Hello,

We sell teaching kits to schools and college labs from a catalogue. We want to add a desktop robot arm with five servo-driven axes, a gripper whose jaws stay parallel, and an ultrasonic sensor head that pans. The arm's and gripper's six servos should share one data bus. We expect to sell 2,000 a year. The works cost should stay under 140 dollars, without the adapter.

Pupils will sort and stack small objects with it. It should reach 320 mm from its turning axis and turn through at least 200°. The jaws should open to 45 mm and still hold a playing card. With the gripper pointing straight down, it should pick from the table out to 140 mm from the axis, and lift 0.5 kg there for a few seconds. At full stretch it should hold 40 g for as long as a demonstration lasts.

It stands on a smooth desk in a dry classroom, and must stay put without clamps or screws. Leaving the moving arm aside, it may cover 380 × 200 mm. It is carried between rooms, so please keep it under 1.5 kg. A school technician should be able to change any servo with hand tools and no glue.

Some things are fixed. Our adapter gives 7.5 V at 6 A (45 W) through a 5.5 × 2.1 mm barrel plug. The arm carries our LED matrix, colour sensor and ultrasonic module, which have M3 holes on an 8 mm grid and four-pin plugs of 2.5 mm pitch. The ultrasonic module should sweep at least 150°. A cased controller for these belongs to the kit, and its case should take toy bricks of 8 mm pitch.

Regards

**Design reasoning**

**What the lifts ask of each joint**

Two cases size the arm: 40 g held at full stretch, and 0.5 kg lifted briefly at 140 mm with the gripper pointing down. I estimate the upper arm at 80 g, the forearm at 115 g, the wrist at 65 g and the gripper at 105 g. For lasting torque I take a third of a servo's stall torque, which is still to be tested.

**Link lengths from the pick-up pose**

The shoulder axis stands 72 mm above the table, and the wrist is 169 mm from the closed fingertips. To point straight down, the wrist folds 106° at most, so the forearm must lean at least 74°. Two servos end to end make a forearm of 95 mm, which then gives 91 mm outward and 26 mm upward. The upper arm has to supply the remaining 49 mm out and 71 mm up, so it can't be shorter than 86 mm. I choose 101 mm, which picks out to about 160 mm. Full reach is 101 + 95 + 169 = 365 mm.

**Servos: one strong, four alike**

Separate motors, reducers and position sensors would mean three bought parts to mount and wire at each of five joints. Bus servos bring all three in one case.

- **Shoulder.** Stretched out, the arm's own weight asks 0.64 N m and the 40 g another 0.14, so 0.78 N m in all. A 1.67 N m servo lasts at 0.56 and fails. A 2.45 N m servo lasts at 0.82. The 0.5 kg lift takes 0.69 N m for the load and 0.35 for the arm, 1.04 N m or 42% of stall.
- **Elbow.** It needs 0.43 N m stretched out, against 0.56 lasting. The short lift takes 0.68 N m of 1.67.
- **Wrist pitch.** It needs 0.18 N m stretched out.
- **Base.** It carries no weight. The stretched arm has an inertia of about 0.020 kg m², so 0.56 N m gives 28 rad/s².

Base, elbow, wrist pitch and roll therefore share one 1.67 N m type, which keeps purchase and spares cheap. The arm's bracket faces that meet horns repeat one pattern: four M2.5 screws on a 14 mm circle.

**A turntable that spares the servo**

The simplest base hangs the arm on the servo's own shaft. The short lift tilts it with 1.04 N m, which is over 180 N on a journal 5.7 mm long. A thin-section ball bearing, 75 × 95 × 10, takes the same moment as a couple of about 12 N across its 85 mm mean diameter. Two 1.5 mm rings clamp its outer race on four brass posts. A turned lower disc and a flat upper disc clamp the inner race.

The base horn has no centre screw and floats on its spline, so weight stays on the bearing. The ring screws are tightened last, once the bearing has centred itself on the servo.

**Forks held on both sides**

Each pitch joint has a driven horn on one side and a free horn on the other, so the fork's side load doesn't hang on one shaft. Only the driven cheek brings in torque, and the fork's end web passes it on in torsion. For the shoulder fork, 32 mm wide and 1.5 mm thick, the short lift gives 3 × 1,040 / (32 × 1.5²) = 43 MPa of shear. Stall gives 102 MPa, close to the roughly 110 MPa at which 5052-H32 yields in shear. That leaves little in hand for a jammed arm and stays open: 2 mm sheet would bring it down to 57 MPa.

Short 6061 tubes join the brackets. Two dowels at each end stop them from twisting and keep the pitch axes parallel.

**Folded sheet for the arm, moulds for the hand**

Moulding the arm's brackets would mean five more tools at only 2,000 arms a year. They are laser cut and folded from 1.5 mm 5052 instead, with a 1.5 mm inside radius. This is the main choice that the cost target decides.

The gripper goes the other way. It needs 4,000 fingers and 8,000 inner links a year, with spigots, bores and teeth that would be slow to machine. They are moulded in PA6-GF30. The fingertip caps are TPE and the controller's shells ABS. The lower disc and the tubes are turned, because their seats and pilots must be concentric.

**Jaws that stay parallel**

Jaws on single pivots would tilt as they open. Sliding jaws stay parallel, but need guides that can jam when a block sits off-centre. I use two 29 mm cranks, meshed 1:1, each with a doubled inner link that makes a parallelogram. The jaws open to 54 mm. The pads touch at a crank angle of 4° and the range runs on to 1°, so they press on a card.

With the jaws about 32 mm apart, the servo's lasting 0.27 N m gives 0.27 / (2 × 0.029 × cos 38°) = 5.9 N a finger. Holding 0.5 kg at a friction of 0.5 needs 4.9 N. With the jaws nearly shut the same torque gives only 4.7 N, so a thin, heavy piece relies on the servo's short-term torque. The price of the parallelogram is that the fingertips draw back about 28 mm as the jaws open.

**Staying on the desk**

A controller beside the turntable would need 114 + 87 = 201 mm of width before any gap, so it stands behind. That also puts weight opposite the load. It isn't enough alone: with the front cups 24.5 mm ahead of the axis and 68.5 mm to each side, the load and arm would tip forward about them with 0.84 N m and the base would resist with about 0.57. Suction could make up the rest, but it leaks away. The front cups therefore stand 54.5 mm ahead and 78.5 mm to each side, on a plate widened to carry them. The whole product and its load weigh 16.7 N: forward, that × 0.03 m gains 0.50 N m, against the 0.27 missing; sideways, with the line between front and rear cups 72 mm from the middle, it resists with 1.20 N m against the lift's 1.04. At full stretch with 40 g, 12.2 N × 0.071 m = 0.87 N m resists 0.78. Starts and stops aren't in these sums.

The base plate is 2 mm aluminium. With about 385 cm² of sheet, steel of the same thickness would add 0.40 kg and break the mass limit.

**Power and leads**

The adapter feeds a slide switch, a main fuse and three bus sockets. Each socket has its own resettable fuse, which holds 2 A and trips by 3.5 A, because stalled servos can draw more than the plugs' 3 A. Plugs and sockets rated for 3.5 A are still needed to close the gap. The controller makes 5 V for the sensors and the pan servo.

The slide switch sits within the arm's swing, so an extension lead between adapter and jack carries a latching stop button that breaks the full 6 A. The jack opens to the right, 82 mm from the base axis. From there round the base to the edge of the 365 mm reach on the left is about 0.68 m, so 0.8 m of lead lets the button lie outside the reach on any side. The lead comes in the box and, like the adapter, isn't modelled.

Two bus leads rise through 10 mm grommets behind the base axis, wide enough for a plug. The bus then runs along the links with a loop at each joint, under clips on the elbow fork and the wrist bracket. A dry classroom asks for no seals.

**Putting it together and taking it apart**

The servo board, base servo, posts, lower ring and lower disc go on the plate first, then the bearing and the upper ring. The shoulder group follows. Upper arm, forearm, wrist and gripper are built apart and slide on in turn. The free horns float 0.4 mm, so a fork passes over its servo before the screws draw it tight. With the leads unplugged and the four ring screws out, the turntable lifts off the base servo's spline.

**Check against the brief**

- Five axes, a parallel gripper, a panning head and six servos on one bus: met.
- Reach 320 mm: met, 365 mm. Turn 200°: met, 240°.
- Jaws 45 mm: met, 54 mm. Holding a card: to be tested.
- Straight-down picking at 140 mm: met, about 160 mm.
- 0.5 kg for a few seconds: within stall torque at every joint; heating and grip to be tested.
- 40 g at full stretch: estimated limit about 50 g, set by the shoulder; to be tested. The torque margin is only 5%, on estimates; if it fails, the shoulder needs a stronger servo.
- Area 380 × 200 mm: met, 330 × 198 mm over the cups and the sensor head as it swings. The stop button lies apart, like the adapter.
- Mass 1.5 kg: met, 1.2 kg, and about 0.1 kg more with the extension lead.
- Staying put: by the sums above, weight alone keeps it from tipping while the arm is still, with 0.23 N m to spare forward and 0.09 sideways. For a moving arm it isn't shown: an acceleration limit must be worked out and set in the controller; to be tested on real desks.
- Servo changes with hand tools: met; every servo is screwed in.
- Adapter, sensor modules and bricks: met, with a 5.5 × 2.1 mm jack rated 6 A, M3 fixings 16 and 48 mm apart, four-pin 2.5 mm sockets and studs at 8 mm. Ultrasonic sweep 150°: met, 180°.
- 2,000 a year: the processes suit it.
- 140 dollars: not costed; parts, moulds and labour must be priced before release. Shared servos and folded sheet serve it; the nine moulds for gripper and case weigh against it.

Weak spots remain. No joint has a brake, so without power only gear friction holds the arm. How fast 0.5 kg then comes down, or slips from the jaws, must be tested before release; if either is fast, the joints that give way need brakes or springs. The pupils' guide must keep hands from under a load and have heavy pieces lifted only just clear of the table. Pressing the stop button lets the load down too. Joint limits are set in the servos, and with the upper arm leaning back the elbow can reach the controller's case first, so the control program must bar those poses. The gripper hangs on the roll servo's horn alone; if a load test works that shaft loose, it needs its own bearing.

design.py (build123d, millimetres) builds the pieces and their assembly, and ends with product, the parts list, where each made piece names the folder of its shop programs. Its other words: bodies: what moves as one, the first standing still; joins: how the copies of a body hold; joints: a tree, each at 0 in the pose drawn; holds_by: the pair that keeps a setting, or hand, or load; stops: copies that meet at the end of a range; loops: pins that close a linkage; couples: gears, screws, belts and cables; cables: drawn only; order: each copy with the way it comes from, and how far; show: about six seconds of the product at work; limbs: a latch, tab or flap that bends as part of its piece; yearly: how many are made in a year; spec: the ratings, loads, sizes and flows of such a product; drives: what moves each axis; tools: tool points with their payload. Part 1 of 3:

FILE: design.py
"""Desktop teaching arm: five bus-servo axes, a geared parallel gripper and a panning ultrasonic head."""
import math

from build123d import *


UPPER_ARM_LEAN, FOREARM_LEAN, WRIST_LEAN, ROLL_ANGLE = -47.5, 43, 91, -28
CRANK_ANGLE, CRANK_SHUT, CRANK_OPEN = 38, 1, 88  # the pads touch at 4; the rest takes up the pivots' play and presses them together
SERVO_TRAVEL, SHOULDER_TRAVEL, PAN_TRAVEL = 120, 90, 90
WRIST_FOLD = 106  # the roll servo meets the forearm 3 further on

# ---- Sheet and holes
SHEET, BEND_R = 1.5, 1.5
M2_HOLE, M25_HOLE, M3_HOLE, M4_HOLE = 2.4, 2.9, 3.4, 4.5
M3_NUT_AF, BOARD_T = 5.5, 1.6
BRICK = 8  # pitch of toy bricks
SEAT_PLAY = 0.1  # on each side of a servo in its U, which the screws draw shut
FORK_PLAY = 0.4  # a fork is so much wider than its servo with the idler horn pushed home; its screws draw the horn out to the cheek

# ---- Base plate; the base axis is x = y = 0
CUP_D, CUP_H = 41, 6  # pressed down, they keep the base servo's idler pin 1 off the table
PLATE_T = 2
DECK = CUP_H + PLATE_T
PLATE_EDGE = [(-205.5, 62), (-176, 77.5), (-108.5, 77.5), (-69, 56), (-49.5, 56), (-12.5, 76.5), (46.5, 86.5), (62.5, 86.5), (71.5, 35.5)]
CUP_AT = [(-197, 57), (54.5, 78.5)]  # the front pair stands far enough out that weight alone keeps the arm from tipping
SPARE_HOLES = [(-59, 50), (-11.5, 68.5)]
SPARE_SLOTS, SPARE_SLOT_L = [(-176, 28), (-129, 28)], 11
RAIL_X, RAIL_Y, RAIL_L = -147.5, 69, 68
TIE_SLOTS, TIE_SLOT_W = [(-94, 38), (-83, 20), (-72.5, 20)], 4.5  # x and length, under the servo board
LEAD_WINDOW_X, LEAD_WINDOW = 12.5, (9, 32)

# ---- Turntable
POST_L, POST_AF, POST_PCD = 32, 6, 100  # the screws stand 0.5 clear of the bearing, which centres itself on the servo's shaft
RING_AF, RING_BORE = 114, 84
BEARING_BORE, BEARING_OD, BEARING_W, BEARING_RING = 75, 95, 10, 3  # 6815
DISC_D, DISC_SCREW_R = 79, 34.5
DISC_TAB_R, DISC_TAB_W = 41, 21
BEARING_SEAT_D, BEARING_SEAT_H, LEAD_IN = 74.98, 9.9, 0.4  # the lower disc's seat for the 6815, 0.1 short so that the discs clamp the ring
DISC_FLANGE_T, DISC_FLOOR_T, DISC_POCKET_D, DISC_EYE, DISC_THREAD_L = 2.5, 3, 62, 8, 8
HORN_SEAT_D, HORN_SEAT_H = 19.85, 1.5  # centres a 25T disc horn
LEAD_X, LEAD_HOLE, GROMMET_D, GROMMET_BORE, GROMMET_LIP = -18.5, 13, 16, 10, 1  # a bus plug passes straight through both discs
LOWER_RING_Z = DECK + POST_L
BEARING_Z = LOWER_RING_Z + SHEET
UPPER_RING_Z = BEARING_Z + BEARING_W
TABLE_Z = UPPER_RING_Z + SHEET
BASE_HORN_Z = BEARING_Z - DISC_FLANGE_T + HORN_SEAT_H  # it has no centre screw, and floats 0.5 up its spline

# ---- Standard bus servo: shaft along z, body toward +x, z = 0 midway between the horns
SERVO_NOSE, SERVO_TAIL, SERVO_W = -10.5, 33.5, 23
SERVO_SEAT, SERVO_PANEL, SERVO_EDGE = 12.5, 14, 0.5
SERVO_SCREW_X, SERVO_SCREW_Y = (-8.3, 31.5), 9.2
PANEL_X, PANEL_W, EAR_R = (-7.5, 30.5), 16.6, 3.2
SERVO_SOCKET_X, SERVO_SOCKET_Z = 18, -9
HORN_FACE = 19.5
HORN_D, HORN_T, HORN_HUB_D, HORN_HUB, HORN_WEB = 19.8, 3, 9, 4, 1.2
HORN_PCD, HORN_EYE, HORN_SPARE = 14, 7.5, 2
SPLINE_D, SPLINE_TEETH = 5.9, 25  # 25T servo spline
NECK_D, NECK_GAP, JOURNAL_D, JOURNAL_END = 11, 4.3, 6, -10
IDLER_PIN_D, RUNNING_PLAY = 5, 0.08

# ---- Shoulder servo and its seat
SHOULDER_H = 19  # axis above the disc
STRONG_X, STRONG_W, STRONG_SEAT, STRONG_MIDDLE = (-10, 30), 20, 19, (-7, 10)
STRONG_HORN_FACE = 27.5
STRONG_EAR, STRONG_EAR_R = (-7, 7), 3  # the seat also holds the servo's lower nose corner, behind the fork's cheek
STRONG_SCREWS, STRONG_CORNER = [(27, 0), (21, 7), (21, -7), STRONG_EAR], (-7, -7)
STRONG_SOCKET_X, STRONG_SOCKET_Z = 4, -10
SEAT_X, SEAT_LOW, SEAT_STEP_X = (-30.5, 10), 7.5, -11
SEAT_SCREWS = [(6, 5), (-25, 10)]

# ---- Upper arm: z along the link from the shoulder axis
UPPER_ARM = 101
YOKE_W, YOKE_END, YOKE_KNEE, YOKE_TOP, YOKE_TOP_Y = 32, -14.5, 28, 41, 20
YOKE_HOLES = [(12.5, 0, 3), (7.2, 17.5, 3.2)]  # x, z, diameter; mirrored
YOKE_SLOPE_HOLE_X, SMALL_HOLE = 12.5, 2.8
TUBE_D, COLLAR_D, COLLAR_L, TUBE_BORE = 21, 23.5, 4.5, 6
PILOT_D, PILOT_L, PILOT_HOLE = 8, 1.2, 8.3
TUBE_THREAD_L, TUBE_DRILL_L = 6, 8
DOWEL_D, DOWEL_L, DOWEL_PCD, DOWEL_SLOT = 2, 6, 17, (2.6, 2.1)  # two at each end of a tube keep the pitch axes parallel
DOWEL_RIDGE_D = 2.1  # DIN 1474 grooved pin: the ridges of its inner half bite into the tube
DOWEL_DRILL_D, DOWEL_DRILL_L = 1.8, 6
UPPER_TUBE_L, FOREARM_TUBE_L = 30, 20
FORK_W, FORK_END = 25, 16.5
FORK_BASE = YOKE_TOP + UPPER_TUBE_L - UPPER_ARM
CLIP_X, CLIP_HOLE, FORK_CLIP_Z, WRIST_CLIP_Z = 7.2, 3.2, -15, 18.3
CLIP_W, CLIP_T, CLIP_BRIDGE = 6, 0.8, (7, 2.2)  # the room for the lead
RIVET_HEAD, RIVET_L, RIVET_BARB = (6.6, 1.2), 4.5, 0.3
FORK_HOLES = [(8.6, 8.2, SMALL_HOLE), (CLIP_X, FORK_CLIP_Z, CLIP_HOLE)]
FORK_ROOT_HOLE = (9.5, -24.3)

# ---- Forearm and wrist: z along the link from its own axis
FOREARM = 95
CLEAT_BASE = (FOREARM - FOREARM_TUBE_L) / 2
CLEAT_LIP = 31
WRIST_FRONT, WRIST_KNEE, WRIST_DROP, WRIST_TAB, WRIST_TAB_W = 52, 22.5, 25, 34.7, 26.5
WRIST_HOLES = [(9.6, 11, 3), (CLIP_X, WRIST_CLIP_Z, CLIP_HOLE)]
WRIST_FRONT_HOLES = [(-9.6, 45, 3), (18.7, 45, 3)]
ROLL_SERVO_Z = WRIST_FRONT - SHEET - SERVO_SEAT
ROLL_FACE = ROLL_SERVO_Z + HORN_FACE

# ---- Gripper: x across the jaws, y from the wrist pitch axis, z toward the cranks
GRIP_T, GRIP_GAP, DRAFT = 4, 0.2, 1
FOOT_D, FOOT_T, FOOT_SKIRT, FOOT_EYE = 22.4, 2.5, 2.5, 6
CHEEK_W, CHEEK_H, CHEEK_T = 19.4, 7.2, 2.2
FOOT_BOLT_X, FOOT_BOLT_Y = 5.2, 63.8
MODULE, TEETH, SECTOR_TEETH, SECTOR_MID, BACKLASH, PRESSURE_ANGLE = 1.5, 19, 7, 136, 0.25, 20
GEAR_X, GEAR_Y = MODULE * TEETH / 2, 82.5
CRANK_L, CRANK_T, CRANK_ROOT_W, CRANK_TIP_R = 29, 3, 12.5, 5.2
LINK_OFFSET = (-9.25, 19)  # from the crank's pivot to the inner link's
LINK_W, LINK_T, LINK_EYE_D, LINK_EYE_T = 4, 1.8, 8.4, 2.5
SPIGOT_D, PIVOT_HOLE, SPIGOT_BORE, END_PLAY = 5.7, 5.8, 3.2, 0.1
THRUST_D = 9.4  # the lands on which the cranks run
RELIEF_R, RELIEF_GAP = 12, 0.2  # a crank's flank clears the inner link's eye when the jaws are shut
FINGER_R, FINGER_BLEND = 5, 4
FINGER_NECK = [(-12.3, 20), (-11.3, 28), (-10.8, 37), (-6.3, 37), (-5.7, 27), (-5.1, 21.3)]
TONGUE_EDGE = [(-10.5, 36), (-6.6, 36), (-6.6, 48), (-8.7, 53.5), (-10.5, 53.5)]  # reaches behind the cap's pad
TONGUE_BARB = [(-10.5, 45.8), (-10.5, 49.5), (-11, 46.5), (-11, 46)]  # the soft cap stretches over it
CAP_EDGE = [(-5.7, 37), (-5, 48), (-7.5, 55), (-16.2, 58.5), (-16.2, 47), (-14.3, 44), (-11.4, 41.5), (-11.4, 37)]
CAP_RADII = (14, 6, 2, 4, 5, 2)
CAP_T, CAP_GRIP = 7, 0.1
PAD_Y = 51
PALM_Y, PALM_TOP, PALM_TAB = ROLL_FACE + FOOT_T, 106.5, 32
PALM_EDGE = [(9.5, PALM_Y), (16.5, 68.5), (25, 74.5), (PALM_TAB, 74.5), (PALM_TAB, 90.5), (25, 90.5), (8, PALM_TOP),
             (-8, PALM_TOP), (-24, 90.5), (-24, 74.5), (-16.5, 68.5), (-9.5, PALM_Y)]
PALM_HOLES = [(0, 71, 4.2), (0, 93, 5)]
PALM_EDGE_HOLE_X, PALM_EDGE_HOLE_D, PALM_EDGE_HOLE_L = 5, 1.6, 1
CRANK_Z, LINK_Z = GRIP_T / 2 + GRIP_GAP, (GRIP_T + END_PLAY) / 2
JAW_SERVO_X, JAW_SERVO_W, JAW_SERVO_Z = (-30, 10), 20, (-43, -7.7)  # from its horn's face
JAW_FLANGE_L, JAW_FLANGE_Z, JAW_FLANGE_T, JAW_HOLES = 54, -12, 2.5, (48, 10)  # standard servo flange
JAW_SERVO_MID = sum(JAW_SERVO_X) / 2
BOSS_D, TAPPING_PILOT = 6.2, 2.4

# ---- Controller: origin in its middle, on top of its board
CASE_X, CASE_POST_L, CASE_WALL, CASE_DRAFT, CASE_SEAM = -151.5, 12, 2, 3, 0.2
CASE_FLOOR = -6.4
CASE_EDGE = [(-49.5, 37.5), (-39.5, 43.5), (40, 43.5), (46.5, 36)]
CASE_ROOF = [(-50, 15.5), (-41.5, 21.9), (-7.5, 24.8), (41.5, 20.8), (47, 17.3)]  # x, z
CASE_GABLE = [(-45, 17.3), (0, 32.5), (45, 17.3)]  # y, z
SCOOP_EDGE, SCOOP_SLOPE = [(-60, 10), (31.5, 10), (49, 25)], 47
DISH_Z, DISH_DEPTH, DISH_FLOOR, DISH_RIM = 20.7, 4.5, [(11, 24.5), (50, 26)], [(2.5, 28.5), (50, 35)]
VENT_X, VENT_D, VENT_ROWS = 27.5, 4.8, (6, 5, 6)
STUD_X, STUD_BORE, STUD_TOP, STUDS = -36, 3, 24.6, 5
STUD_D, STUD_CHAMFER = 4.85, 0.2  # the 4.8 stud of toy bricks, with its grip
STUD_PAD = [(-41, 25.5), (-32, 18)]
KEY_X, KEY_W, KEY_Y, KEY_ROOT, KEY_SLOT, KEY_RISE = -16, 10, 4, 24, 1, 0.6
KEY_HINGE_Y, KEY_HINGE_T = 16, 1.2
KEY_SWITCH_Y, KEY_SWITCH_H, PLUNGER_D, PLUNGER_GAP = 9, 13, 2.4, 0.4
MIC_SLIT_X, MIC_SLIT_Y, MIC_SLIT_L = -28.5, 36, 8
LAMP_Y, LAMP_Z, LAMP_D, LAMP_BARB = 32.3, 12.7, 4.5, 0.3
CASE_POSTS = [(-33.5, 28), (30.5, 28)]
CASE_SCREWS, CASE_BOSS_D, CASE_PILOT_L = [(-38, 19), (18, 30.5)], 5.8, 18.5
PORT_X, PORT_PITCH, PORTS = -3.5, 14.2, 5
FRONT_BUS_Y, FRONT_PORT_Z = 27, 6
HEADER_W, HEADER_H, HEADER_D, HEADER_PITCH = 19, 9.5, 9, 2.54
USB_Y, USB_W, USB_H = -29, 8.4, 4.4  # mini-B in the rear wall
INFRARED_Y, INFRARED_WINDOW, INFRARED_DEPTH = 28.5, (7, 8), 5.3  # in the rear wall, and from there to the receiver's pins
NOTCH_PLAY = 0.2
CASE_BOARD_INSET = 2.5

# ---- Servo board: origin amid its four holes, on its underside
HUB_X, HUB_POST_L, HUB_HOLES = -64, 8, (35, 49)
HUB_EDGE = [(-30, 36), (-1, 36), (-1, 29.5), (21.5, 29.5)]
TERMINAL_AT, JACK_AT, SWITCH_AT, SERIAL_AT = (-24.5, -32.2), (-9, -36.5), (-25.5, -17), (-22.5, 36.5)
HUB_BUS_AT = [(-25.5, -4.5), (-25.5, 6.6), (-25.5, 17.7)]
GAMEPAD_AT, GAMEPAD_BODY = (8.8, 30.5), (5.8, 14, 19.3)  # an upright USB-A socket, its mouth to the side
GAMEPAD_LEGS, GAMEPAD_LEG_HOLE = (5.44, 7, 15.1), 1.5  # the grid of its shell's legs, and its middle behind the mouth
HUB_CAPS, CAN_CAP = [(-7, -17), (-7, -9.5)], (6.3, 7.7)
RADIO_AT, RADIO_BOARD = (6.2, -16.2), (13.4, 25.8, 0.9)
SWITCH_BODY, SWITCH_KNOB, SWITCH_THROW = (6.8, 13, 6.4), 4, 3
SWITCH_PITCH, SWITCH_PIN_HOLE = 4.7, 1.7  # SS-12D10
JACK_LEGS, JACK_SLOT = [(0, 13.7, 0), (0, 7.7, 0), (4.7, 10.7, 90)], (3, 1)  # x, y and angle of a DC-005 jack's legs

# ---- Connectors of the SPOX 2.5 mm series: width, height, depth, pins, pitch
BUS, SENSOR, MOTOR = (9.9, 4.9, 7, 3, 2.5), (12.4, 4.9, 7.9, 4, 2.5), (7.4, 4.9, 7, 2, 2.5)
SHROUD, PLUG_DEPTH, PLUG_PROUD, PLUG_GRIP, PLUG_RIDGE, PIN = 0.7, 5.5, 2.3, 0.04, 0.3, 0.6

# ---- Sensors
SPACER_AF, SENSOR_POST_L, COLOUR_POST_L = 5.5, 15, 18
MATRIX_AT, MATRIX_BOARD, MATRIX_BLOCK, MATRIX_HOLES = (-154.5, -RAIL_Y - BRICK), (56, 23), (40, 20, 6.5), (6 * BRICK, 2 * BRICK)
COLOUR_AT, COLOUR_BOARD, COLOUR_MID = (-145, RAIL_Y), (46, 20), 4
PAN_X, NOSE_POST = 75, (51, 10.5)
PAN_PLATE_W, PAN_PLATE_NOSE, PAN_LUG_R = 17, 12, 3.6
MICRO_X, MICRO_W, MICRO_H, MICRO_NECK_D = (-17, 5.5), 12, 22.5, 11
MICRO_FLANGE_Z, MICRO_FLANGE_T, MICRO_FLANGE_L, MICRO_HOLES = 4, 2.5, 32.5, 28
MICRO_MID = sum(MICRO_X) / 2
MICRO_SHAFT_D, PAN_HORN_FACE, PAN_HORN_D, PAN_HORN_T, PAN_HORN_PCD = 4.8, -9, 16, 2, 12
ANGLE_W, ANGLE_TAIL, ANGLE_FRONT, ANGLE_TOP = 23, -11, 17.5, 22.5  # from the pan horn's face
ANGLE_WAIST, ANGLE_NOTCH = 17, (3, 16)
SONAR_EDGE = [(23, -1.5), (23, 17), (9, 23.5)]
CAN_D, CAN_L, CAN_Y, CAN_Z, SONAR_SCREW_Z = 16, 12, 13, 7.6, 19.3

LOW = (Align.CENTER, Align.CENTER, Align.MIN)
HIGH = (Align.CENTER, Align.CENTER, Align.MAX)


def both_sides(points):
    return [(x, side * y) for x, y in points for side in (1, -1)]


def mirrored_outline(edge):
    """A closed outline from its +y half, given from the rear to the front."""
    return [(x, -y) for x, y in edge] + edge[::-1]


def on_circle(d, first=0, count=4):
    return [(d / 2 * math.cos(a), d / 2 * math.sin(a)) for a in (math.radians(first + 360 * k / count) for k in range(count))]


def facing(at, out, across=None):
    """A place whose z points along out."""
    return Plane(at, x_dir=across, z_dir=out).location


SERVO_SCREWS = both_sides([(x, SERVO_SCREW_Y) for x in SERVO_SCREW_X])
POSTS, DISC_SCREWS = on_circle(POST_PCD, 45), on_circle(2 * DISC_SCREW_R)
HUB_SCREWS = both_sides([(HUB_HOLES[0] / 2, HUB_HOLES[1] / 2), (-HUB_HOLES[0] / 2, HUB_HOLES[1] / 2)])
JAW_SCREWS = both_sides([(JAW_SERVO_MID + side * JAW_HOLES[0] / 2, JAW_HOLES[1] / 2) for side in (1, -1)])
MICRO_SCREWS = [(MICRO_MID + side * MICRO_HOLES / 2, 0) for side in (1, -1)]
MATRIX_SCREWS = [(side * MATRIX_HOLES[0] / 2, MATRIX_HOLES[1] / 2) for side in (1, -1)]
COLOUR_SCREWS = [(BRICK, 0), (-BRICK, 0)]
TUBE_SCREWS, DOWELS = on_circle(HORN_PCD, 45), on_circle(DOWEL_PCD, 0, 2)
STRONG_HOLES = STRONG_SCREWS + [STRONG_CORNER]
INNER_PIVOT = (GEAR_X + LINK_OFFSET[0], GEAR_Y + LINK_OFFSET[1])


# ======== Shared sketches

def span(x, width, radius=0):
    """A rectangle from x[0] to x[1], even about the x axis."""
    with BuildSketch() as sketch:
        with Locations((sum(x) / 2, 0)):
            Rectangle(x[1] - x[0], width)
        if radius:
            fillet(sketch.vertices(), radius)
    return sketch.sketch


def servo_panel(play=0.0):
    """The raised face of a standard servo, notched for its four corner screws."""
    with BuildSketch() as sketch:
        add(span((PANEL_X[0] - play, PANEL_X[1] + play), PANEL_W + 2 * play))
        with Locations(*SERVO_SCREWS):
            Circle(EAR_R + 0.25 - play, mode=Mode.SUBTRACT)
    return sketch.sketch


def servo_window():
    with BuildSketch() as sketch:
        add(servo_panel(0.25))
        with Locations(*SERVO_SCREWS):
            Circle(M2_HOLE / 2)
    return sketch.sketch


def horn_holes():
    """Four screws on the 14 circle of a 25T disc horn, four spare holes, and room for the centre screw."""
    with BuildSketch() as sketch:
        Circle(HORN_EYE / 2)
        with Locations(*on_circle(HORN_PCD)):
            Circle(M25_HOLE / 2)
        with Locations(*on_circle(HORN_PCD, 45)):
            Circle(HORN_SPARE / 2)
    return sketch.sketch


def tube_holes():
    with BuildSketch() as sketch:
        Circle(PILOT_HOLE / 2)
        with Locations(*TUBE_SCREWS):
            Circle(M25_HOLE / 2)
        with Locations(*DOWELS):
            SlotOverall(*DOWEL_SLOT)
    return sketch.sketch


def holes(rows):
    with BuildSketch() as sketch:
        for x, y, d in rows:
            with Locations((x, y)):
                Circle(d / 2)
    return sketch.sketch


def mirrored_holes(rows):
    return [(side * x, y, d) for x, y, d in rows for side in (1, -1)]


def bent_strip(path):
    """The section of a bent sheet along its middle line."""
    with BuildSketch() as sketch:
        with BuildLine():
            FilletPolyline(*path, radius=BEND_R + SHEET / 2)
        trace(line_width=SHEET)
    return sketch.sketch


def channel(inside, base, tip):
    """The middle line (y, z) of a U: half its inner width, its outer base and the ends of its legs."""
    y, z = inside + SHEET / 2, base + math.copysign(SHEET / 2, tip - base)
    return [(-y, tip), (-y, z), (y, z), (y, tip)]


def spline_section(d=SPLINE_D, teeth=SPLINE_TEETH):
    tips, roots = on_circle(d, 0, teeth), on_circle(d - 0.5, 180 / teeth, teeth)
    with BuildSketch() as sketch:
        Polygon(*[p for pair in zip(tips, roots) for p in pair], align=None)
    return sketch.sketch


def plug_section(kind, grip=0.0):
    """Two cut corners key the plug."""
    with BuildSketch() as sketch:
        Rectangle(kind[0] - 2 * SHROUD + grip, kind[1] - 2 * SHROUD)
        chamfer(sketch.vertices().group_by(Axis.Y)[-1], 0.8)
    return sketch.sketch


# ======== Laser-cut and bent aluminium

THROUGH = 60
SEAT_PATH = channel(STRONG_SEAT + SEAT_PLAY, 0, SHOULDER_H + STRONG_W / 2)
YOKE_LEG = [(STRONG_HORN_FACE + SHEET / 2, YOKE_END), (STRONG_HORN_FACE + SHEET / 2, YOKE_KNEE), (YOKE_TOP_Y, YOKE_TOP - SHEET / 2)]
YOKE_PATH = [(-y, z) for y, z in YOKE_LEG] + YOKE_LEG[::-1]
FORK_PATH = channel(HORN_FACE, FORK_BASE, FORK_END)
CLEAT_PATH = channel(SERVO_SEAT + SEAT_PLAY, CLEAT_BASE, SERVO_SCREW_X[1] - EAR_R)
WRIST_PATH = channel(HORN_FACE, WRIST_FRONT, -FORK_W / 2)
ANGLE_PATH = [(ANGLE_TAIL, -SHEET / 2), (ANGLE_FRONT - SHEET / 2, -SHEET / 2), (ANGLE_FRONT - SHEET / 2, ANGLE_TOP)]
CLEAT_HOLES = mirrored_holes([(SERVO_SCREW_Y, SERVO_SCREW_X[1], M2_HOLE)])
FORK_ROOT_HOLES = mirrored_holes([(*FORK_ROOT_HOLE, SMALL_HOLE)])


def make_base_plate():
    spacers = CASE_FEET + HUB_FEET + PAN_FEET + both_sides(SPARE_HOLES)
    with BuildPart() as part:
        with BuildSketch() as sketch:
            Polygon(*mirrored_outline(PLATE_EDGE), align=None)
            fillet(sketch.vertices(), 3)
            with Locations(*both_sides(CUP_AT), *POSTS):
                Circle(M4_HOLE / 2, mode=Mode.SUBTRACT)
            with Locations(*spacers):
                Circle(M3_HOLE / 2, mode=Mode.SUBTRACT)
            with Locations(*both_sides([(RAIL_X, RAIL_Y)])):
                SlotOverall(RAIL_L, M3_HOLE, mode=Mode.SUBTRACT)
            with Locations(*both_sides(SPARE_SLOTS)):
                SlotOverall(SPARE_SLOT_L, M3_HOLE, rotation=90, mode=Mode.SUBTRACT)
            for x, length in TIE_SLOTS:
                with Locations((x, 0)):
                    SlotOverall(length, TIE_SLOT_W, rotation=90, mode=Mode.SUBTRACT)
            add(servo_window(), mode=Mode.SUBTRACT)
            with Locations((LEAD_WINDOW_X, 0)):
                RectangleRounded(*LEAD_WINDOW, 0.5, mode=Mode.SUBTRACT)
        extrude(amount=PLATE_T)
    return part.part


def make_turntable_ring():
    with BuildPart() as part:
        with BuildSketch() as sketch:
            RegularPolygon(RING_AF / 2, 8, major_radius=False, rotation=22.5)
            fillet(sketch.vertices(), 1.5)
            Circle(RING_BORE / 2, mode=Mode.SUBTRACT)
            with Locations(*POSTS):
                Circle(M4_HOLE / 2, mode=Mode.SUBTRACT)
        extrude(amount=SHEET)
    return part.part


def seat_holes():
    with BuildSketch() as sketch:
        with Locations(*both_sides(SEAT_SCREWS)):
            Circle(M3_HOLE / 2)
        with Locations((LEAD_X, 0)):
            Circle(LEAD_HOLE / 2)
    return sketch.sketch


def make_upper_disc():
    """The tab marks the turntable's front."""
    with BuildPart() as part:
        with BuildSketch():
            Circle(DISC_TAB_R)
            add(span((0, DISC_D), DISC_TAB_W), mode=Mode.INTERSECT)
            Circle(DISC_D / 2)
            with Locations(*DISC_SCREWS):
                Circle(M4_HOLE / 2, mode=Mode.SUBTRACT)
            add(seat_holes(), mode=Mode.SUBTRACT)
        extrude(amount=SHEET)
    return part.part


def make_shoulder_seat():
    rear, front = SEAT_X
    top, ear = SEAT_PATH[0][1], (-STRONG_EAR[0], SHOULDER_H - STRONG_EAR[1])
    with BuildPart() as part:
        extrude(Plane.YZ * bent_strip(SEAT_PATH), THROUGH, both=True)
        with BuildSketch(Plane.XZ) as side:
            Polygon((rear, -2), (front, -2), (front, SEAT_LOW), (SEAT_STEP_X, SEAT_LOW), (SEAT_STEP_X, top), (rear, top), align=None)
            fillet(side.vertices(), 1.5)
            SlotCenterPoint((ear[0], 0), ear, 2 * STRONG_EAR_R)
            add(holes([(-x, SHOULDER_H - y, M2_HOLE) for x, y in STRONG_SCREWS]), mode=Mode.SUBTRACT)
        extrude(amount=THROUGH, both=True, mode=Mode.INTERSECT)
        extrude(seat_holes(), SHEET, mode=Mode.SUBTRACT)
    return part.part


def make_shoulder_fork():
    (y0, z0), (y1, z1) = YOKE_LEG[1:]
    with BuildPart() as part:
        extrude(Plane.YZ * bent_strip(YOKE_PATH), THROUGH, both=True)
        with BuildSketch(Plane.XZ):
            with Locations((0, YOKE_END + THROUGH)):
                SlotOverall(2 * THROUGH, YOKE_W, rotation=90)
            add(horn_holes(), mode=Mode.SUBTRACT)
            add(holes(mirrored_holes(YOKE_HOLES)), mode=Mode.SUBTRACT)
        extrude(amount=THROUGH, both=True, mode=Mode.INTERSECT)
        extrude(Plane.XY.offset(YOKE_TOP) * tube_holes(), -SHEET, mode=Mode.SUBTRACT)
        for side in (1, -1):
            slope = Plane((0, side * (y0 + y1) / 2, (z0 + z1) / 2), x_dir=(1, 0, 0), z_dir=(0, side * (z1 - z0), y0 - y1))
            extrude(slope * holes(mirrored_holes([(YOKE_SLOPE_HOLE_X, 0, SMALL_HOLE)])), SHEET, both=True, mode=Mode.SUBTRACT)
    return part.part


def make_elbow_fork():
    with BuildPart() as part:
        extrude(Plane.YZ * bent_strip(FORK_PATH), THROUGH, both=True)
        with BuildSketch(Plane.XZ):
            with Locations((0, FORK_END - THROUGH)):
                SlotOverall(2 * THROUGH, FORK_W, rotation=90)
            add(horn_holes(), mode=Mode.SUBTRACT)
            add(holes(mirrored_holes(FORK_HOLES) + FORK_ROOT_HOLES), mode=Mode.SUBTRACT)
        extrude(amount=THROUGH, both=True, mode=Mode.INTERSECT)
        extrude(Plane.XY.offset(FORK_BASE) * tube_holes(), SHEET, mode=Mode.SUBTRACT)
    return part.part


def make_forearm_bracket():
    ear_z, width = SERVO_SCREW_X[1], 2 * (SERVO_SCREW_Y + EAR_R)
    with BuildPart() as part:
        extrude(Plane.YZ * bent_strip(CLEAT_PATH), THROUGH, both=True)
        with BuildSketch(Plane.XZ):
            with Locations((0, ear_z)):
                Rectangle(width, THROUGH, align=(Align.CENTER, Align.MIN))
            with Locations((0, CLEAT_LIP)):
                Rectangle(2 * SERVO_SCREW_Y, THROUGH, align=(Align.CENTER, Align.MIN))
            add(holes(mirrored_holes([(SERVO_SCREW_Y, ear_z, 2 * EAR_R)])))
            add(holes(CLEAT_HOLES), mode=Mode.SUBTRACT)
        extrude(amount=THROUGH, both=True, mode=Mode.INTERSECT)
        extrude(Plane.XY.offset(CLEAT_BASE) * tube_holes(), -SHEET, mode=Mode.SUBTRACT)
    return part.part


def make_wrist_bracket():
    half, bend = FORK_W / 2, WRIST_FRONT - SHEET - BEND_R
    with BuildPart() as part:
        extrude(Plane.YZ * bent_strip(WRIST_PATH), THROUGH, both=True)
        with BuildSketch(Plane.XZ):
            Polygon((-half, 0), (half, 0), (half, WRIST_KNEE), (WRIST_DROP, bend), (WRIST_DROP, THROUGH), (-half, THROUGH), align=None)
            Circle(half)
            add(horn_holes(), mode=Mode.SUBTRACT)
            add(holes(mirrored_holes(WRIST_HOLES) + WRIST_FRONT_HOLES), mode=Mode.SUBTRACT)
        extrude(amount=THROUGH, both=True, mode=Mode.INTERSECT)
        front = Plane.XY.offset(WRIST_FRONT)
        extrude(front * span((0, WRIST_TAB), WRIST_TAB_W, 1), -SHEET)
        extrude(front * servo_window(), -SHEET, mode=Mode.SUBTRACT)
    return part.part


def make_pan_plate():
    x, y = NOSE_POST[0] - PAN_X, NOSE_POST[1]
    with BuildPart() as part:
        with BuildSketch():
            add(span((x, PAN_PLATE_NOSE), PAN_PLATE_W, 3))
            with Locations((x, 0)):
                SlotCenterToCenter(2 * y, 2 * PAN_LUG_R, rotation=90)
            add(holes([(0, 0, MICRO_NECK_D + 0.4), (x, y, M3_HOLE), (x, -y, M3_HOLE)] + [(*p, M2_HOLE) for p in MICRO_SCREWS]), mode=Mode.SUBTRACT)
        extrude(amount=-PLATE_T)
    return part.part


def make_sensor_bracket():
    """Its foot runs along y, and its upright faces +y."""
    with BuildPart() as part:
        extrude(Plane.YZ * bent_strip(ANGLE_PATH), ANGLE_W / 2, both=True)
        ends = part.edges().filter_by(Axis.Z).group_by(Axis.Y)[0] + part.edges().filter_by(Axis.Y).group_by(Axis.Z)[-1]
        fillet(ends, 2)
        with BuildSketch(Plane.XZ.offset(-ANGLE_FRONT)):
            add(holes(mirrored_holes([(BRICK, SONAR_SCREW_Z, M3_HOLE)])))
            with Locations(*[(side * ANGLE_WAIST, sum(ANGLE_NOTCH) / 2) for side in (1, -1)]):
                RectangleRounded(ANGLE_WAIST, ANGLE_NOTCH[1] - ANGLE_NOTCH[0], 0.5)
        extrude(amount=SHEET, mode=Mode.SUBTRACT)
        extrude(holes([(0, 0, M4_HOLE)] + mirrored_holes([(PAN_HORN_PCD / 2, 0, M2_HOLE), (BRICK - 0.5, -BRICK + 1, SMALL_HOLE)])), -SHEET, mode=Mode.SUBTRACT)
    return part.part


# ======== Turned pieces

def make_lower_disc():
    """It centres the bearing's inner ring on the base servo's horn; z = 0 is the shoulder under the ring."""
    seat, recess, floor = BEARING_SEAT_D / 2, HORN_SEAT_D / 2, DISC_FLOOR_T - DISC_FLANGE_T
    with BuildPart() as part:
        with BuildSketch(Plane.XZ) as section:
            Polygon((DISC_EYE / 2, HORN_SEAT_H - DISC_FLANGE_T), (recess, HORN_SEAT_H - DISC_FLANGE_T), (recess, -DISC_FLANGE_T), (DISC_D / 2, -DISC_FLANGE_T),
                    (DISC_D / 2, 0), (seat, 0), (seat, BEARING_SEAT_H), (DISC_POCKET_D / 2, BEARING_SEAT_H), (DISC_POCKET_D / 2, floor), (DISC_EYE / 2, floor), align=None)
            chamfer(section.vertices().group_by(Axis.Y)[0] + section.vertices().group_by(Axis.Y)[-1], LEAD_IN)
        revolve(axis=Axis.Z)
        with Locations(*[(x, y, BEARING_SEAT_H) for x, y in DISC_SCREWS]):
            Hole(4 / 2, DISC_THREAD_L)
            Hole(3.3 / 2)
        extrude(holes([(*p, M25_HOLE) for p in on_circle(HORN_PCD)] + [(LEAD_X, 0, LEAD_HOLE)]), DISC_FLOOR_T, both=True, mode=Mode.SUBTRACT)
    return part.part


def tube_profile(length):
    """Radius and height, from the lower pilot to the upper one."""
    step = (COLLAR_D - TUBE_D) / 2
    half = [(PILOT_D / 2 - 0.3, -PILOT_L), (PILOT_D / 2, 0.3 - PILOT_L), (PILOT_D / 2, 0), (COLLAR_D / 2 - 0.3, 0),
            (COLLAR_D / 2, 0.3), (COLLAR_D / 2, COLLAR_L), (TUBE_D / 2, COLLAR_L + step)]
    return half + [(r, length - z) for r, z in half[::-1]]


def link_tube(length):
    with BuildPart() as part:
        with BuildSketch(Plane.XZ):
            Polygon((TUBE_BORE / 2, -PILOT_L), *tube_profile(length), (TUBE_BORE / 2, length + PILOT_L), align=None)
        revolve(axis=Axis.Z)
        with Locations(Plane.XY.offset(length), -Plane.XY), Locations(*TUBE_SCREWS):
            Hole(2.5 / 2, TUBE_THREAD_L)
            Hole(2.05 / 2, TUBE_DRILL_L)
        with Locations(Plane.XY.offset(length), -Plane.XY), Locations(*DOWELS):
            Hole(DOWEL_D / 2, DOWEL_L - PILOT_L)
            Hole(DOWEL_DRILL_D / 2, DOWEL_DRILL_L)
    return part.part


def make_upper_arm_tube():
    return link_tube(UPPER_TUBE_L)


def make_forearm_tube():
    return link_tube(FOREARM_TUBE_L)


# ======== Moulded gripper

FOOT_BOLT_HOLES = mirrored_holes([(FOOT_BOLT_X, FOOT_BOLT_Y - ROLL_FACE, SPIGOT_BORE)])


def make_gripper_foot():
    """z = 0 lies on the roll horn; the gripper plate stands between the cheeks."""
    slot = GRIP_T / 2 + 0.05
    with BuildPart() as part:
        Cylinder(FOOT_D / 2, FOOT_T + FOOT_SKIRT)
        Cylinder(HORN_D / 2 + 0.1, FOOT_SKIRT, align=HIGH, mode=Mode.SUBTRACT)
        fillet(part.edges().group_by(Axis.Z)[-1] + part.edges().filter_by_position(Axis.Z, -0.1, 0.1), 0.4)
        with BuildSketch(Plane.XZ) as cheek:
            with Locations((0, FOOT_T)):
                Trapezoid(CHEEK_W, CHEEK_H, 90 - DRAFT, align=(Align.CENTER, Align.MIN))
            fillet(cheek.vertices().group_by(Axis.Y)[-1], 3)
        with BuildPart():
            lean = CHEEK_H * math.tan(math.radians(DRAFT / 2))
            with BuildSketch(Plane.YZ):
                Polygon((slot, FOOT_T), (slot + CHEEK_T, FOOT_T), (slot + CHEEK_T - lean, FOOT_T + CHEEK_H), (slot + lean, FOOT_T + CHEEK_H), align=None)
                mirror(about=Plane.YZ)
            extrude(amount=CHEEK_W, both=True)
            extrude(cheek.sketch, THROUGH, both=True, mode=Mode.INTERSECT)
        # Two ledges keep the nuts from turning
        with Locations(*[(x, slot + CHEEK_T - 0.5, FOOT_T) for x, _, _ in FOOT_BOLT_HOLES]):
            Box(4, 3, FOOT_BOLT_Y - PALM_Y - M3_NUT_AF / 2 - 0.1, align=(Align.CENTER, Align.MIN, Align.MIN))
        extrude(holes([(0, 0, FOOT_EYE)] + [(*p, M25_HOLE) for p in on_circle(HORN_PCD, 90, 2)]), FOOT_T, mode=Mode.SUBTRACT)
        extrude(Plane.XZ * holes(FOOT_BOLT_HOLES), THROUGH, both=True, mode=Mode.SUBTRACT)
    return part.part


def palm_edge_holes():
    """The floors of two holes in the plate's front edge, for an attachment."""
    return Plane.XZ.offset(PALM_EDGE_HOLE_L - PALM_TOP) * holes(mirrored_holes([(PALM_EDGE_HOLE_X, 0, PALM_EDGE_HOLE_D)]))


def make_gripper_plate():
    servo = [(GEAR_X + x, GEAR_Y + y) for x, y in JAW_SCREWS]
    boss_h = -(CRANK_Z + JAW_FLANGE_Z) - GRIP_T / 2
    with BuildPart() as part:
        with BuildSketch() as sketch:
            Polygon(*PALM_EDGE, align=None)
            fillet(sketch.vertices(), 2.5)
        extrude(amount=GRIP_T / 2, both=True, taper=DRAFT)
        with Locations(*[(x, y, -GRIP_T / 2) for x, y in servo]):
            Cone(BOSS_D / 2 - 0.15, BOSS_D / 2, boss_h, align=HIGH)
        with Locations((GEAR_X, GEAR_Y)):
            Cone(HORN_D / 2 + 0.3, HORN_D / 2 + 0.4, GRIP_T, mode=Mode.SUBTRACT)
        pivots = mirrored_holes([(*INNER_PIVOT, PIVOT_HOLE), (FOOT_BOLT_X, FOOT_BOLT_Y, SPIGOT_BORE)]) + [(-GEAR_X, GEAR_Y, PIVOT_HOLE)]
        extrude(holes(pivots + PALM_HOLES), GRIP_T, both=True, mode=Mode.SUBTRACT)
        with Locations(*[(x, y, GRIP_T / 2) for x, y in servo]):
            Cone(TAPPING_PILOT / 2 + 0.05, TAPPING_PILOT / 2 - 0.05, GRIP_T + boss_h, align=HIGH, mode=Mode.SUBTRACT)
        extrude(palm_edge_holes(), -THROUGH, mode=Mode.SUBTRACT)
    return part.part


def gear_tooth():
    """One involute tooth along +x."""
    pitch_r, alpha = MODULE * TEETH / 2, math.radians(PRESSURE_ANGLE)
    base_r, tip_r = pitch_r * math.cos(alpha), pitch_r + MODULE

    def flank(r):
        roll = math.acos(base_r / r)
        half = (math.pi * MODULE - BACKLASH) / (4 * pitch_r) + math.tan(alpha) - alpha - math.tan(roll) + roll
        return r * math.cos(half), r * math.sin(half)

    side = [flank(r) for r in (base_r, pitch_r, tip_r)]
    other = [(x, -y) for x, y in side]
    foot = pitch_r - 2 * MODULE
    with BuildSketch() as sketch:
        with BuildLine():
            ThreePointArc(*side)
            Line(side[2], other[2])
            ThreePointArc(*other)
            Polyline(other[0], (foot, other[0][1]), (foot, side[0][1]), side[0])
        make_face()
    return sketch.sketch


def crank_outline(sector_mid):
    """Toothed hub at the origin, arm along +x."""
    step, root_r = 360 / TEETH, MODULE * (TEETH / 2 - 1.25)
    with BuildSketch() as sketch:
        Circle(root_r)
        with PolarLocations(0, SECTOR_TEETH, sector_mid - step * (SECTOR_TEETH - 1) / 2, step * SECTOR_TEETH):
            add(gear_tooth())
        Polygon(*mirrored_outline([(0, CRANK_ROOT_W / 2), (CRANK_L, CRANK_TIP_R)]), align=None)
        with Locations((CRANK_L, 0)):
            Circle(CRANK_TIP_R)
        with Locations((LINK_OFFSET[1], math.copysign(RELIEF_R - LINK_OFFSET[0] - LINK_EYE_D / 2 - RELIEF_GAP, sector_mid))):
            Circle(RELIEF_R, mode=Mode.SUBTRACT)
    return sketch.sketch


def crank(sector_mid, spigots, openings):
    with BuildPart() as part:
        extrude(crank_outline(sector_mid), CRANK_T, dir=(0, 0, 1))
        extrude(holes([(x, 0, THRUST_D) for x in spigots]), LINK_Z - CRANK_Z)
        extrude(holes([(x, 0, SPIGOT_D) for x in spigots]), -CRANK_Z - LINK_Z)
        chamfer([e for face in part.faces().group_by(Axis.Z)[0] for e in face.edges()], 0.3)
        extrude(holes([(x, 0, SPIGOT_BORE) for x in spigots] + openings), 2 * CRANK_Z, both=True, mode=Mode.SUBTRACT)
    return part.part


def make_drive_crank():
    return crank(SECTOR_MID, [CRANK_L], [(0, 0, HORN_EYE)] + mirrored_holes([(HORN_PCD / 2, 0, M25_HOLE)]))


def make_idler_crank():
    return crank(-SECTOR_MID - 180 / TEETH, [0, CRANK_L], mirrored_holes([(HORN_PCD / 2, 0, M25_HOLE)]))


def make_inner_link():
    """Two links meet spigot to spigot in the plate and the finger, so that the screws can't pinch the pivots."""
    with BuildPart() as part:
        extrude(span((0, CRANK_L), LINK_W), LINK_T)
        extrude(holes([(x, 0, LINK_EYE_D) for x in (0, CRANK_L)]), LINK_EYE_T)
        extrude(holes([(x, 0, SPIGOT_D) for x in (0, CRANK_L)]), -LINK_Z)
        chamfer([e for face in part.faces().group_by(Axis.Z)[0] for e in face.edges()], 0.3)
        extrude(holes([(x, 0, SPIGOT_BORE) for x in (0, CRANK_L)]), GRIP_T, both=True, mode=Mode.SUBTRACT)
    return part.part


def tongue(grip=0.0):
    with BuildSketch() as sketch:
        Polygon(*TONGUE_EDGE, align=None)
        Polygon(*TONGUE_BARB, align=None)
        if grip:
            offset(amount=-grip / 2, kind=Kind.INTERSECTION)
    return sketch.sketch


def make_finger():
    with BuildPart() as part:
        with BuildSketch() as sketch:
            SlotCenterPoint(Vector(LINK_OFFSET) / 2, (0, 0), 2 * FINGER_R)
            Polygon(*FINGER_NECK[::-1], align=None)
            fillet(sketch.vertices().filter_by_position(Axis.Y, FINGER_NECK[-1][1] + 0.3, LINK_OFFSET[1] + FINGER_R), FINGER_BLEND)
            add(tongue())
        extrude(amount=GRIP_T / 2, both=True, taper=DRAFT)
        extrude(holes([(0, 0, PIVOT_HOLE), (*LINK_OFFSET, PIVOT_HOLE)]), GRIP_T, both=True, mode=Mode.SUBTRACT)
    return part.part

def cap_form():
    with BuildPart() as part:
        with BuildSketch() as sketch:
            Polygon(*CAP_EDGE, align=None)
            for corner, radius in zip(CAP_EDGE[1:-1], CAP_RADII):
                fillet(sketch.vertices().sort_by_distance((*corner, 0))[0], radius)
        extrude(amount=CAP_T / 2, both=True)
        rims = [e for face in part.faces().filter_by(Plane.XY) for e in face.edges() if e.center().Y > CAP_EDGE[0][1] + 0.1]
        fillet(rims, 1)
    return part.part


def make_fingertip_cap():
    with BuildPart() as part:
        add(cap_form())
        extrude(tongue(CAP_GRIP), (GRIP_T - CAP_GRIP) / 2, both=True, mode=Mode.SUBTRACT)
    return part.part


# ======== Controller case

def case_plan(inset=0.0):
    with BuildSketch() as sketch:
        Polygon(*mirrored_outline(CASE_EDGE), align=None)
        if inset:
            offset(amount=-inset, kind=Kind.INTERSECTION)
    return sketch.sketch


def under(line, inset):
    """All that lies under a line of points from left to right, drawn in by inset."""
    with BuildSketch() as sketch:
        Polygon((-2 * THROUGH, -THROUGH), (2 * THROUGH, -THROUGH), *line[::-1], align=None)
        if inset:
            offset(amount=-inset, kind=Kind.INTERSECTION)
    return sketch.sketch


def roof_height(x):
    (x0, z0), (x1, z1) = next(pair for pair in zip(CASE_ROOF, CASE_ROOF[1:]) if x <= pair[1][0])
    return z0 + (z1 - z0) * (x - x0) / (x1 - x0)


def side_scoop(inset):
    """The long bevel above the +y sockets, which runs out before the front corner."""
    slope = math.radians(SCOOP_SLOPE)
    bevel = Plane((0, CASE_EDGE[1][1], SCOOP_EDGE[1][1] + 0.8), z_dir=(0, math.sin(slope), math.cos(slope))).offset(-inset)
    with BuildPart() as part:
        with BuildSketch(Plane.XZ):
            Polygon(*SCOOP_EDGE, (SCOOP_EDGE[-1][0], THROUGH), (SCOOP_EDGE[0][0], THROUGH), align=None)
            if inset:
                offset(amount=inset, kind=Kind.INTERSECTION)
        extrude(amount=-THROUGH)
        split(bisect_by=bevel, keep=Keep.TOP)
    return part.part


def case_form(inset=0.0):
    """The upper shell's skin; with an inset, the room inside it."""
    with BuildPart() as part:
        extrude(case_plan(inset), THROUGH / 2, taper=CASE_DRAFT)
        extrude(Plane.XZ * under(CASE_ROOF, inset), THROUGH, both=True, mode=Mode.INTERSECT)
        extrude(Plane.YZ * under(CASE_GABLE, inset), THROUGH, both=True, mode=Mode.INTERSECT)
        scoop = side_scoop(inset)
        add([scoop, scoop.mirror(Plane.XZ)], mode=Mode.SUBTRACT)
        for edge, z in ((DISH_FLOOR, DISH_Z), (DISH_RIM, DISH_Z + DISH_DEPTH)):
            with BuildSketch(Plane.XY.offset(z - inset)):
                Polygon(*mirrored_outline([(x - inset / 4, y + inset / 3) for x, y in edge]), align=None)
        loft(ruled=True, mode=Mode.SUBTRACT)
    return part.part


def wall_place(a, b, z, shift=0.0):
    """A place on the outside of the wall from a to b, facing outward, with y up."""
    along = (Vector(b) - Vector(a)).normalized()
    return facing((Vector(a) + Vector(b)) / 2 + along * shift + Vector(0, 0, z), along.cross(Vector(0, 0, 1)), along)


CASE_HALF_L, CASE_HALF_W = CASE_EDGE[-1][0], CASE_EDGE[1][1]
SIDE_PORTS = [facing((PORT_X + (k - (PORTS - 1) / 2) * PORT_PITCH, side * CASE_HALF_W, SENSOR[1] / 2), (0, side, 0), (-side, 0, 0))
              for side in (-1, 1) for k in range(PORTS)]
FRONT_PORTS = [facing((CASE_HALF_L, side * FRONT_BUS_Y, FRONT_PORT_Z), (1, 0, 0), (0, 1, 0)) for side in (-1, 1)]
CORNER_PORTS = [wall_place(*mirrored_outline(CASE_EDGE)[k:k + 2], FRONT_PORT_Z) for k in (2, 4)]
HEADER_PORT = facing((CASE_HALF_L + 1, 0, HEADER_H / 2), (1, 0, 0), (0, 1, 0))
USB_PORT = facing((CASE_EDGE[0][0], USB_Y, USB_H / 2), (-1, 0, 0), (0, -1, 0))
INFRARED_PORT = facing((CASE_EDGE[0][0], INFRARED_Y, INFRARED_WINDOW[1] / 2), (-1, 0, 0), (0, -1, 0))
RAISED_PORTS = [(place, BUS) for place in FRONT_PORTS] + [(place, MOTOR) for place in CORNER_PORTS]
CASE_PORTS = [(place, SENSOR) for place in SIDE_PORTS] + RAISED_PORTS + [
    (HEADER_PORT, (HEADER_W, HEADER_H)), (USB_PORT, (USB_W, USB_H)), (INFRARED_PORT, INFRARED_WINDOW)]
LAMP_X = CASE_HALF_L - LAMP_Z * math.tan(math.radians(CASE_DRAFT))
LAMPS = [facing((LAMP_X, side * LAMP_Y, LAMP_Z), (1, 0, 0), (0, 1, 0)) for side in (-1, 1)]
KEYS = both_sides([(KEY_X, KEY_SWITCH_Y)])
REAR_SLOPE = math.degrees(math.atan2(roof_height(KEY_X) - roof_height(STUD_X), KEY_X - STUD_X))
REAR_ROOF = Plane((STUD_X, 0, roof_height(STUD_X)), x_dir=(1, 0, 0), z_dir=(0, 0, 1)).rotated((0, -REAR_SLOPE, 0))


def port_notch(place, size):
    """A notch that is open toward the seam, so that the shell drops over the socket."""
    top = size[1] / 2 + NOTCH_PLAY
    height = place.position.Z + top + 1
    with BuildPart() as part:
        with BuildSketch(Plane(place).offset(1)):
            with Locations((0, top)):
                Trapezoid(size[0] + 2 * NOTCH_PLAY + 2 * height * math.tan(math.radians(DRAFT)), height, 90 - DRAFT, align=(Align.CENTER, Align.MAX))
        extrude(amount=-CASE_WALL - 2.5)
    return part.part


def key_outline(grow=0.0):
    with BuildSketch() as sketch:
        with Locations((KEY_X, KEY_Y - grow)):
            Rectangle(KEY_W + 2 * grow, KEY_ROOT - KEY_Y + grow, align=(Align.CENTER, Align.MIN))
        fillet(sketch.vertices().group_by(Axis.Y)[0], 2 + grow)
        mirror(about=Plane.XZ)
    return sketch.sketch


def key_reliefs():
    """Each key is thinned from beneath at its root, where it bends."""
    low, high = -CASE_WALL - 0.5, KEY_RISE - KEY_HINGE_T
    with BuildPart() as part:
        with BuildSketch(Plane(REAR_ROOF.origin, x_dir=(0, 1, 0), z_dir=REAR_ROOF.x_dir)):
            Polygon((KEY_HINGE_Y - 2, low), (KEY_ROOT, low), (KEY_ROOT - 0.7, high), (KEY_HINGE_Y, high), align=None)
            mirror(about=Plane.YZ)
        extrude(amount=THROUGH)
        extrude(key_outline(), THROUGH, dir=(0, 0, 1), mode=Mode.INTERSECT)
    return part.part


def case_slots():
    """The slots that free the two keys, and the microphone slits."""
    with BuildSketch() as sketch:
        add(key_outline(KEY_SLOT))
        add(key_outline(), mode=Mode.SUBTRACT)
        with Locations(*both_sides([(KEY_X + (KEY_W + KEY_SLOT) / 2, KEY_ROOT + 5)])):
            Rectangle(KEY_SLOT, 12)
        with Locations(*both_sides([(MIC_SLIT_X, MIC_SLIT_Y - 1)])):
            Rectangle(KEY_SLOT, MIC_SLIT_L - 2)
    return sketch.sketch


def make_controller_cover():
    vents = [(VENT_X + (row - 1) * BRICK, (k - (count - 1) / 2) * BRICK, VENT_D) for row, count in enumerate(VENT_ROWS) for k in range(count)]
    studs = [(STUD_X, (k - (STUDS - 1) / 2) * BRICK) for k in range(STUDS)]
    over = Plane.XY.offset(THROUGH / 2)
    with BuildPart() as part:
        add(case_form())
        add(case_form(CASE_WALL), mode=Mode.SUBTRACT)
        # Two keys spring in the roof, and plungers reach down to their switches
        with BuildPart():
            extrude(Plane.XY.offset(DISH_Z) * key_outline(), 10)
            split(bisect_by=REAR_ROOF.offset(KEY_RISE), keep=Keep.BOTTOM)
            split(bisect_by=REAR_ROOF.offset(-0.5), keep=Keep.TOP)
        add(key_reliefs(), mode=Mode.SUBTRACT)
        with Locations(*[(x, y, KEY_SWITCH_H + PLUNGER_GAP) for x, y in KEYS]):
            Cone(PLUNGER_D / 2 - 0.15, PLUNGER_D / 2, roof_height(KEY_X) - KEY_SWITCH_H - 1, align=LOW)
        extrude(over * case_slots(), KEY_SWITCH_H + 1 - THROUGH / 2, mode=Mode.SUBTRACT)
        # Studs and holes for toy bricks
        with BuildSketch(REAR_ROOF):
            with Locations((-STUD_X, 0)):
                Polygon(*mirrored_outline([(x, y + 1.4) for x, y in STUD_PAD[:1]] + [(x + 1, y + 0.6) for x, y in STUD_PAD[1:]]), align=None)
                Polygon(*mirrored_outline(STUD_PAD), align=None, mode=Mode.SUBTRACT)
        extrude(amount=0.6, dir=(0, 0, 1), both=True, mode=Mode.SUBTRACT)
        extrude(Plane.XY.offset(STUD_TOP) * holes([(*p, STUD_D) for p in studs]), roof_height(STUD_X) - 0.5 - STUD_TOP)
        chamfer(part.edges(Select.LAST).filter_by(GeomType.CIRCLE).group_by(Axis.Z)[-1], STUD_CHAMFER)
        extrude(Plane.XY.offset(STUD_TOP) * holes([(*p, STUD_BORE) for p in studs]), roof_height(STUD_X) - STUD_TOP, mode=Mode.SUBTRACT)
        extrude(over * holes(vents), DISH_Z - CASE_WALL - 0.5 - THROUGH / 2, mode=Mode.SUBTRACT)
        # Bosses clamp the board
        for x, y in both_sides(CASE_SCREWS):
            height = roof_height(x) - 1.6
            with Locations((x, y, 0)):
                Cone(CASE_BOSS_D / 2 - 0.2, CASE_BOSS_D / 2, height, align=LOW)
                Cone(TAPPING_PILOT / 2 + 0.03, TAPPING_PILOT / 2 - 0.17, CASE_PILOT_L, align=LOW, mode=Mode.SUBTRACT)
        add([port_notch(*port) for port in CASE_PORTS], mode=Mode.SUBTRACT)
        with Locations(*LAMPS):
            Cylinder(LAMP_D / 2, 2 * CASE_WALL + 1, mode=Mode.SUBTRACT)
    return part.part


def tray_room():
    with BuildPart() as part:
        extrude(Plane.XY.offset(-CASE_SEAM) * case_plan(CASE_WALL), CASE_FLOOR + CASE_WALL + CASE_SEAM, taper=CASE_DRAFT)
        fillet(part.edges().filter_by(lambda edge: edge.center().Z < -2 * CASE_SEAM), 0.8)
    return part.part


def make_controller_tray():
    floor = CASE_FLOOR + CASE_WALL
    with BuildPart() as part:
        extrude(Plane.XY.offset(-CASE_SEAM) * case_plan(), CASE_FLOOR + CASE_SEAM, taper=CASE_DRAFT)
        fillet(part.edges().group_by(Axis.Z)[0], 1.2)
        add(tray_room(), mode=Mode.SUBTRACT)
        # Tongues close the cover's notches under the raised sockets, and locate the cover
        for place, kind in RAISED_PORTS:
            with BuildSketch(Plane.XY.offset(-CASE_SEAM)):
                with Locations(Location((place.position.X, place.position.Y), Vector(1, 0).get_signed_angle(Plane(place).z_dir, Vector(0, 0, 1)))):
                    Rectangle(CASE_WALL, kind[0], align=(Align.MAX, Align.CENTER))
            extrude(amount=FRONT_PORT_Z - kind[1] / 2, taper=CASE_DRAFT)
        with Locations(*[(x, y, floor) for x, y in both_sides(CASE_SCREWS)]):
            Cylinder(CASE_BOSS_D / 2, -BOARD_T - floor, align=LOW)
        fillet(part.edges(Select.LAST).filter_by(GeomType.CIRCLE).group_by(Axis.Z)[0], 0.6)
        extrude(holes([(*p, M3_HOLE) for p in both_sides(CASE_POSTS)] + [(*p, SPIGOT_BORE) for p in both_sides(CASE_SCREWS)]), CASE_FLOOR, mode=Mode.SUBTRACT)
    return part.part


# ======== Circuit boards

def make_controller_board():
    with BuildPart() as part:
        extrude(case_plan(CASE_BOARD_INSET), BOARD_T)
        extrude(holes([(*p, SPIGOT_BORE) for p in both_sides(CASE_SCREWS)]), BOARD_T, mode=Mode.SUBTRACT)
    return part.part


def make_servo_board():
    with BuildPart() as part:
        with BuildSketch() as sketch:
            Polygon(*mirrored_outline(HUB_EDGE), align=None)
            fillet(sketch.vertices(), 1.5)
            add(holes([(*p, SPIGOT_BORE) for p in HUB_SCREWS]), mode=Mode.SUBTRACT)
            with Locations(SWITCH_AT), GridLocations(0, SWITCH_PITCH, 1, 3):
                Circle(SWITCH_PIN_HOLE / 2, mode=Mode.SUBTRACT)
            with Locations((GAMEPAD_AT[0], GAMEPAD_AT[1] - GAMEPAD_LEGS[2])), GridLocations(*GAMEPAD_LEGS[:2], 2, 2):
                Circle(GAMEPAD_LEG_HOLE / 2, mode=Mode.SUBTRACT)
            for x, y, angle in JACK_LEGS:
                with Locations((JACK_AT[0] + x, JACK_AT[1] + y)):
                    SlotOverall(*JACK_SLOT, rotation=angle, mode=Mode.SUBTRACT)
        extrude(amount=BOARD_T)
    return part.part


# ======== Bought: servos

def case_seams(outline, heights):
    """Fine grooves where the three parts of a servo's case meet."""
    with BuildPart() as part:
        with BuildSketch(*[Plane.XY.offset(z) for z in heights]):
            add(outline)
            offset(amount=-0.2, mode=Mode.SUBTRACT)
        extrude(amount=0.25)
    return part.part


def shaft_neck(base, face):
    """The neck round the output shaft, up to the horn whose face lies at that height."""
    with BuildPart() as part:
        with Locations((0, 0, base)):
            Cylinder(NECK_D / 2, face - NECK_GAP - base, align=LOW)
    return part.part


def shaft_bore(face):
    with BuildPart() as part:
        with Locations((0, 0, face)):
            Cylinder((JOURNAL_D + RUNNING_PLAY) / 2, -JOURNAL_END, align=HIGH)
    return part.part


def idler_pin(base, face):
    with BuildPart() as part:
        with Locations((0, 0, -base)):
            Cylinder(NECK_D / 2, face - HORN_HUB - FORK_PLAY - base, align=HIGH)
            Cylinder(IDLER_PIN_D / 2, face - base, align=HIGH)
    return part.part


SERVO_SOCKETS = [facing((SERVO_SOCKET_X, side * SERVO_W / 2, SERVO_SOCKET_Z), (0, side, 0), (-side, 0, 0)) for side in (1, -1)]
STRONG_SOCKETS = [facing((STRONG_SOCKET_X, side * STRONG_W / 2, STRONG_SOCKET_Z), (0, side, 0), (-side, 0, 0)) for side in (1, -1)] + [
    facing((STRONG_X[0], 0, STRONG_SOCKET_Z), (-1, 0, 0), (0, -1, 0))]
JAW_SOCKET = facing((JAW_SERVO_X[1], 0, JAW_SERVO_Z[0] + 4), (1, 0, 0), (0, 1, 0))


def make_bus_servo_case():
    outline = span((SERVO_NOSE, SERVO_TAIL), SERVO_W, 1)
    with BuildPart() as part:
        extrude(outline, SERVO_SEAT, both=True)
        chamfer(part.faces().filter_by(Plane.XY).edges(), SERVO_EDGE)
        extrude(servo_panel(), SERVO_PANEL, both=True)
        add(case_seams(outline, (-6, 5)), mode=Mode.SUBTRACT)
        add([shaft_neck(SERVO_PANEL, HORN_FACE), idler_pin(SERVO_PANEL, HORN_FACE)])
        add(shaft_bore(HORN_FACE), mode=Mode.SUBTRACT)
        for side in (1, -1):
            extrude(Plane.XY.offset(side * SERVO_SEAT) * holes([(*p, 2) for p in SERVO_SCREWS]), -side * 6, mode=Mode.SUBTRACT)
        extrude(Plane.XY.offset(-HORN_FACE) * holes([(0, 0, 3)]), 7, mode=Mode.SUBTRACT)
        for place in SERVO_SOCKETS:
            extrude(Plane(place) * plug_section(BUS), -PLUG_DEPTH, mode=Mode.SUBTRACT)
    return part.part


def make_servo_output():
    """z = 0 is the face of its horn."""
    with BuildPart() as part:
        extrude(Plane.XY.offset(-HORN_WEB) * spline_section(), HORN_WEB - NECK_GAP)
        extrude(Plane.XY.offset(-NECK_GAP) * holes([(0, 0, JOURNAL_D)]), JOURNAL_END + NECK_GAP)
        extrude(holes([(0, 0, 3)]), -7.5, mode=Mode.SUBTRACT)
    return part.part


def make_shoulder_servo_gear_case():
    with BuildPart() as part:
        extrude(Plane.XY.offset(STRONG_MIDDLE[1]) * span(STRONG_X, STRONG_W, 1), STRONG_SEAT - STRONG_MIDDLE[1])
        chamfer(part.edges().group_by(Axis.Z)[-1], SERVO_EDGE)
        add(shaft_neck(STRONG_SEAT, STRONG_HORN_FACE))
        add(shaft_bore(STRONG_HORN_FACE), mode=Mode.SUBTRACT)
        extrude(Plane.XY.offset(STRONG_SEAT) * holes([(*p, 2) for p in STRONG_HOLES]), -6, mode=Mode.SUBTRACT)
    return part.part
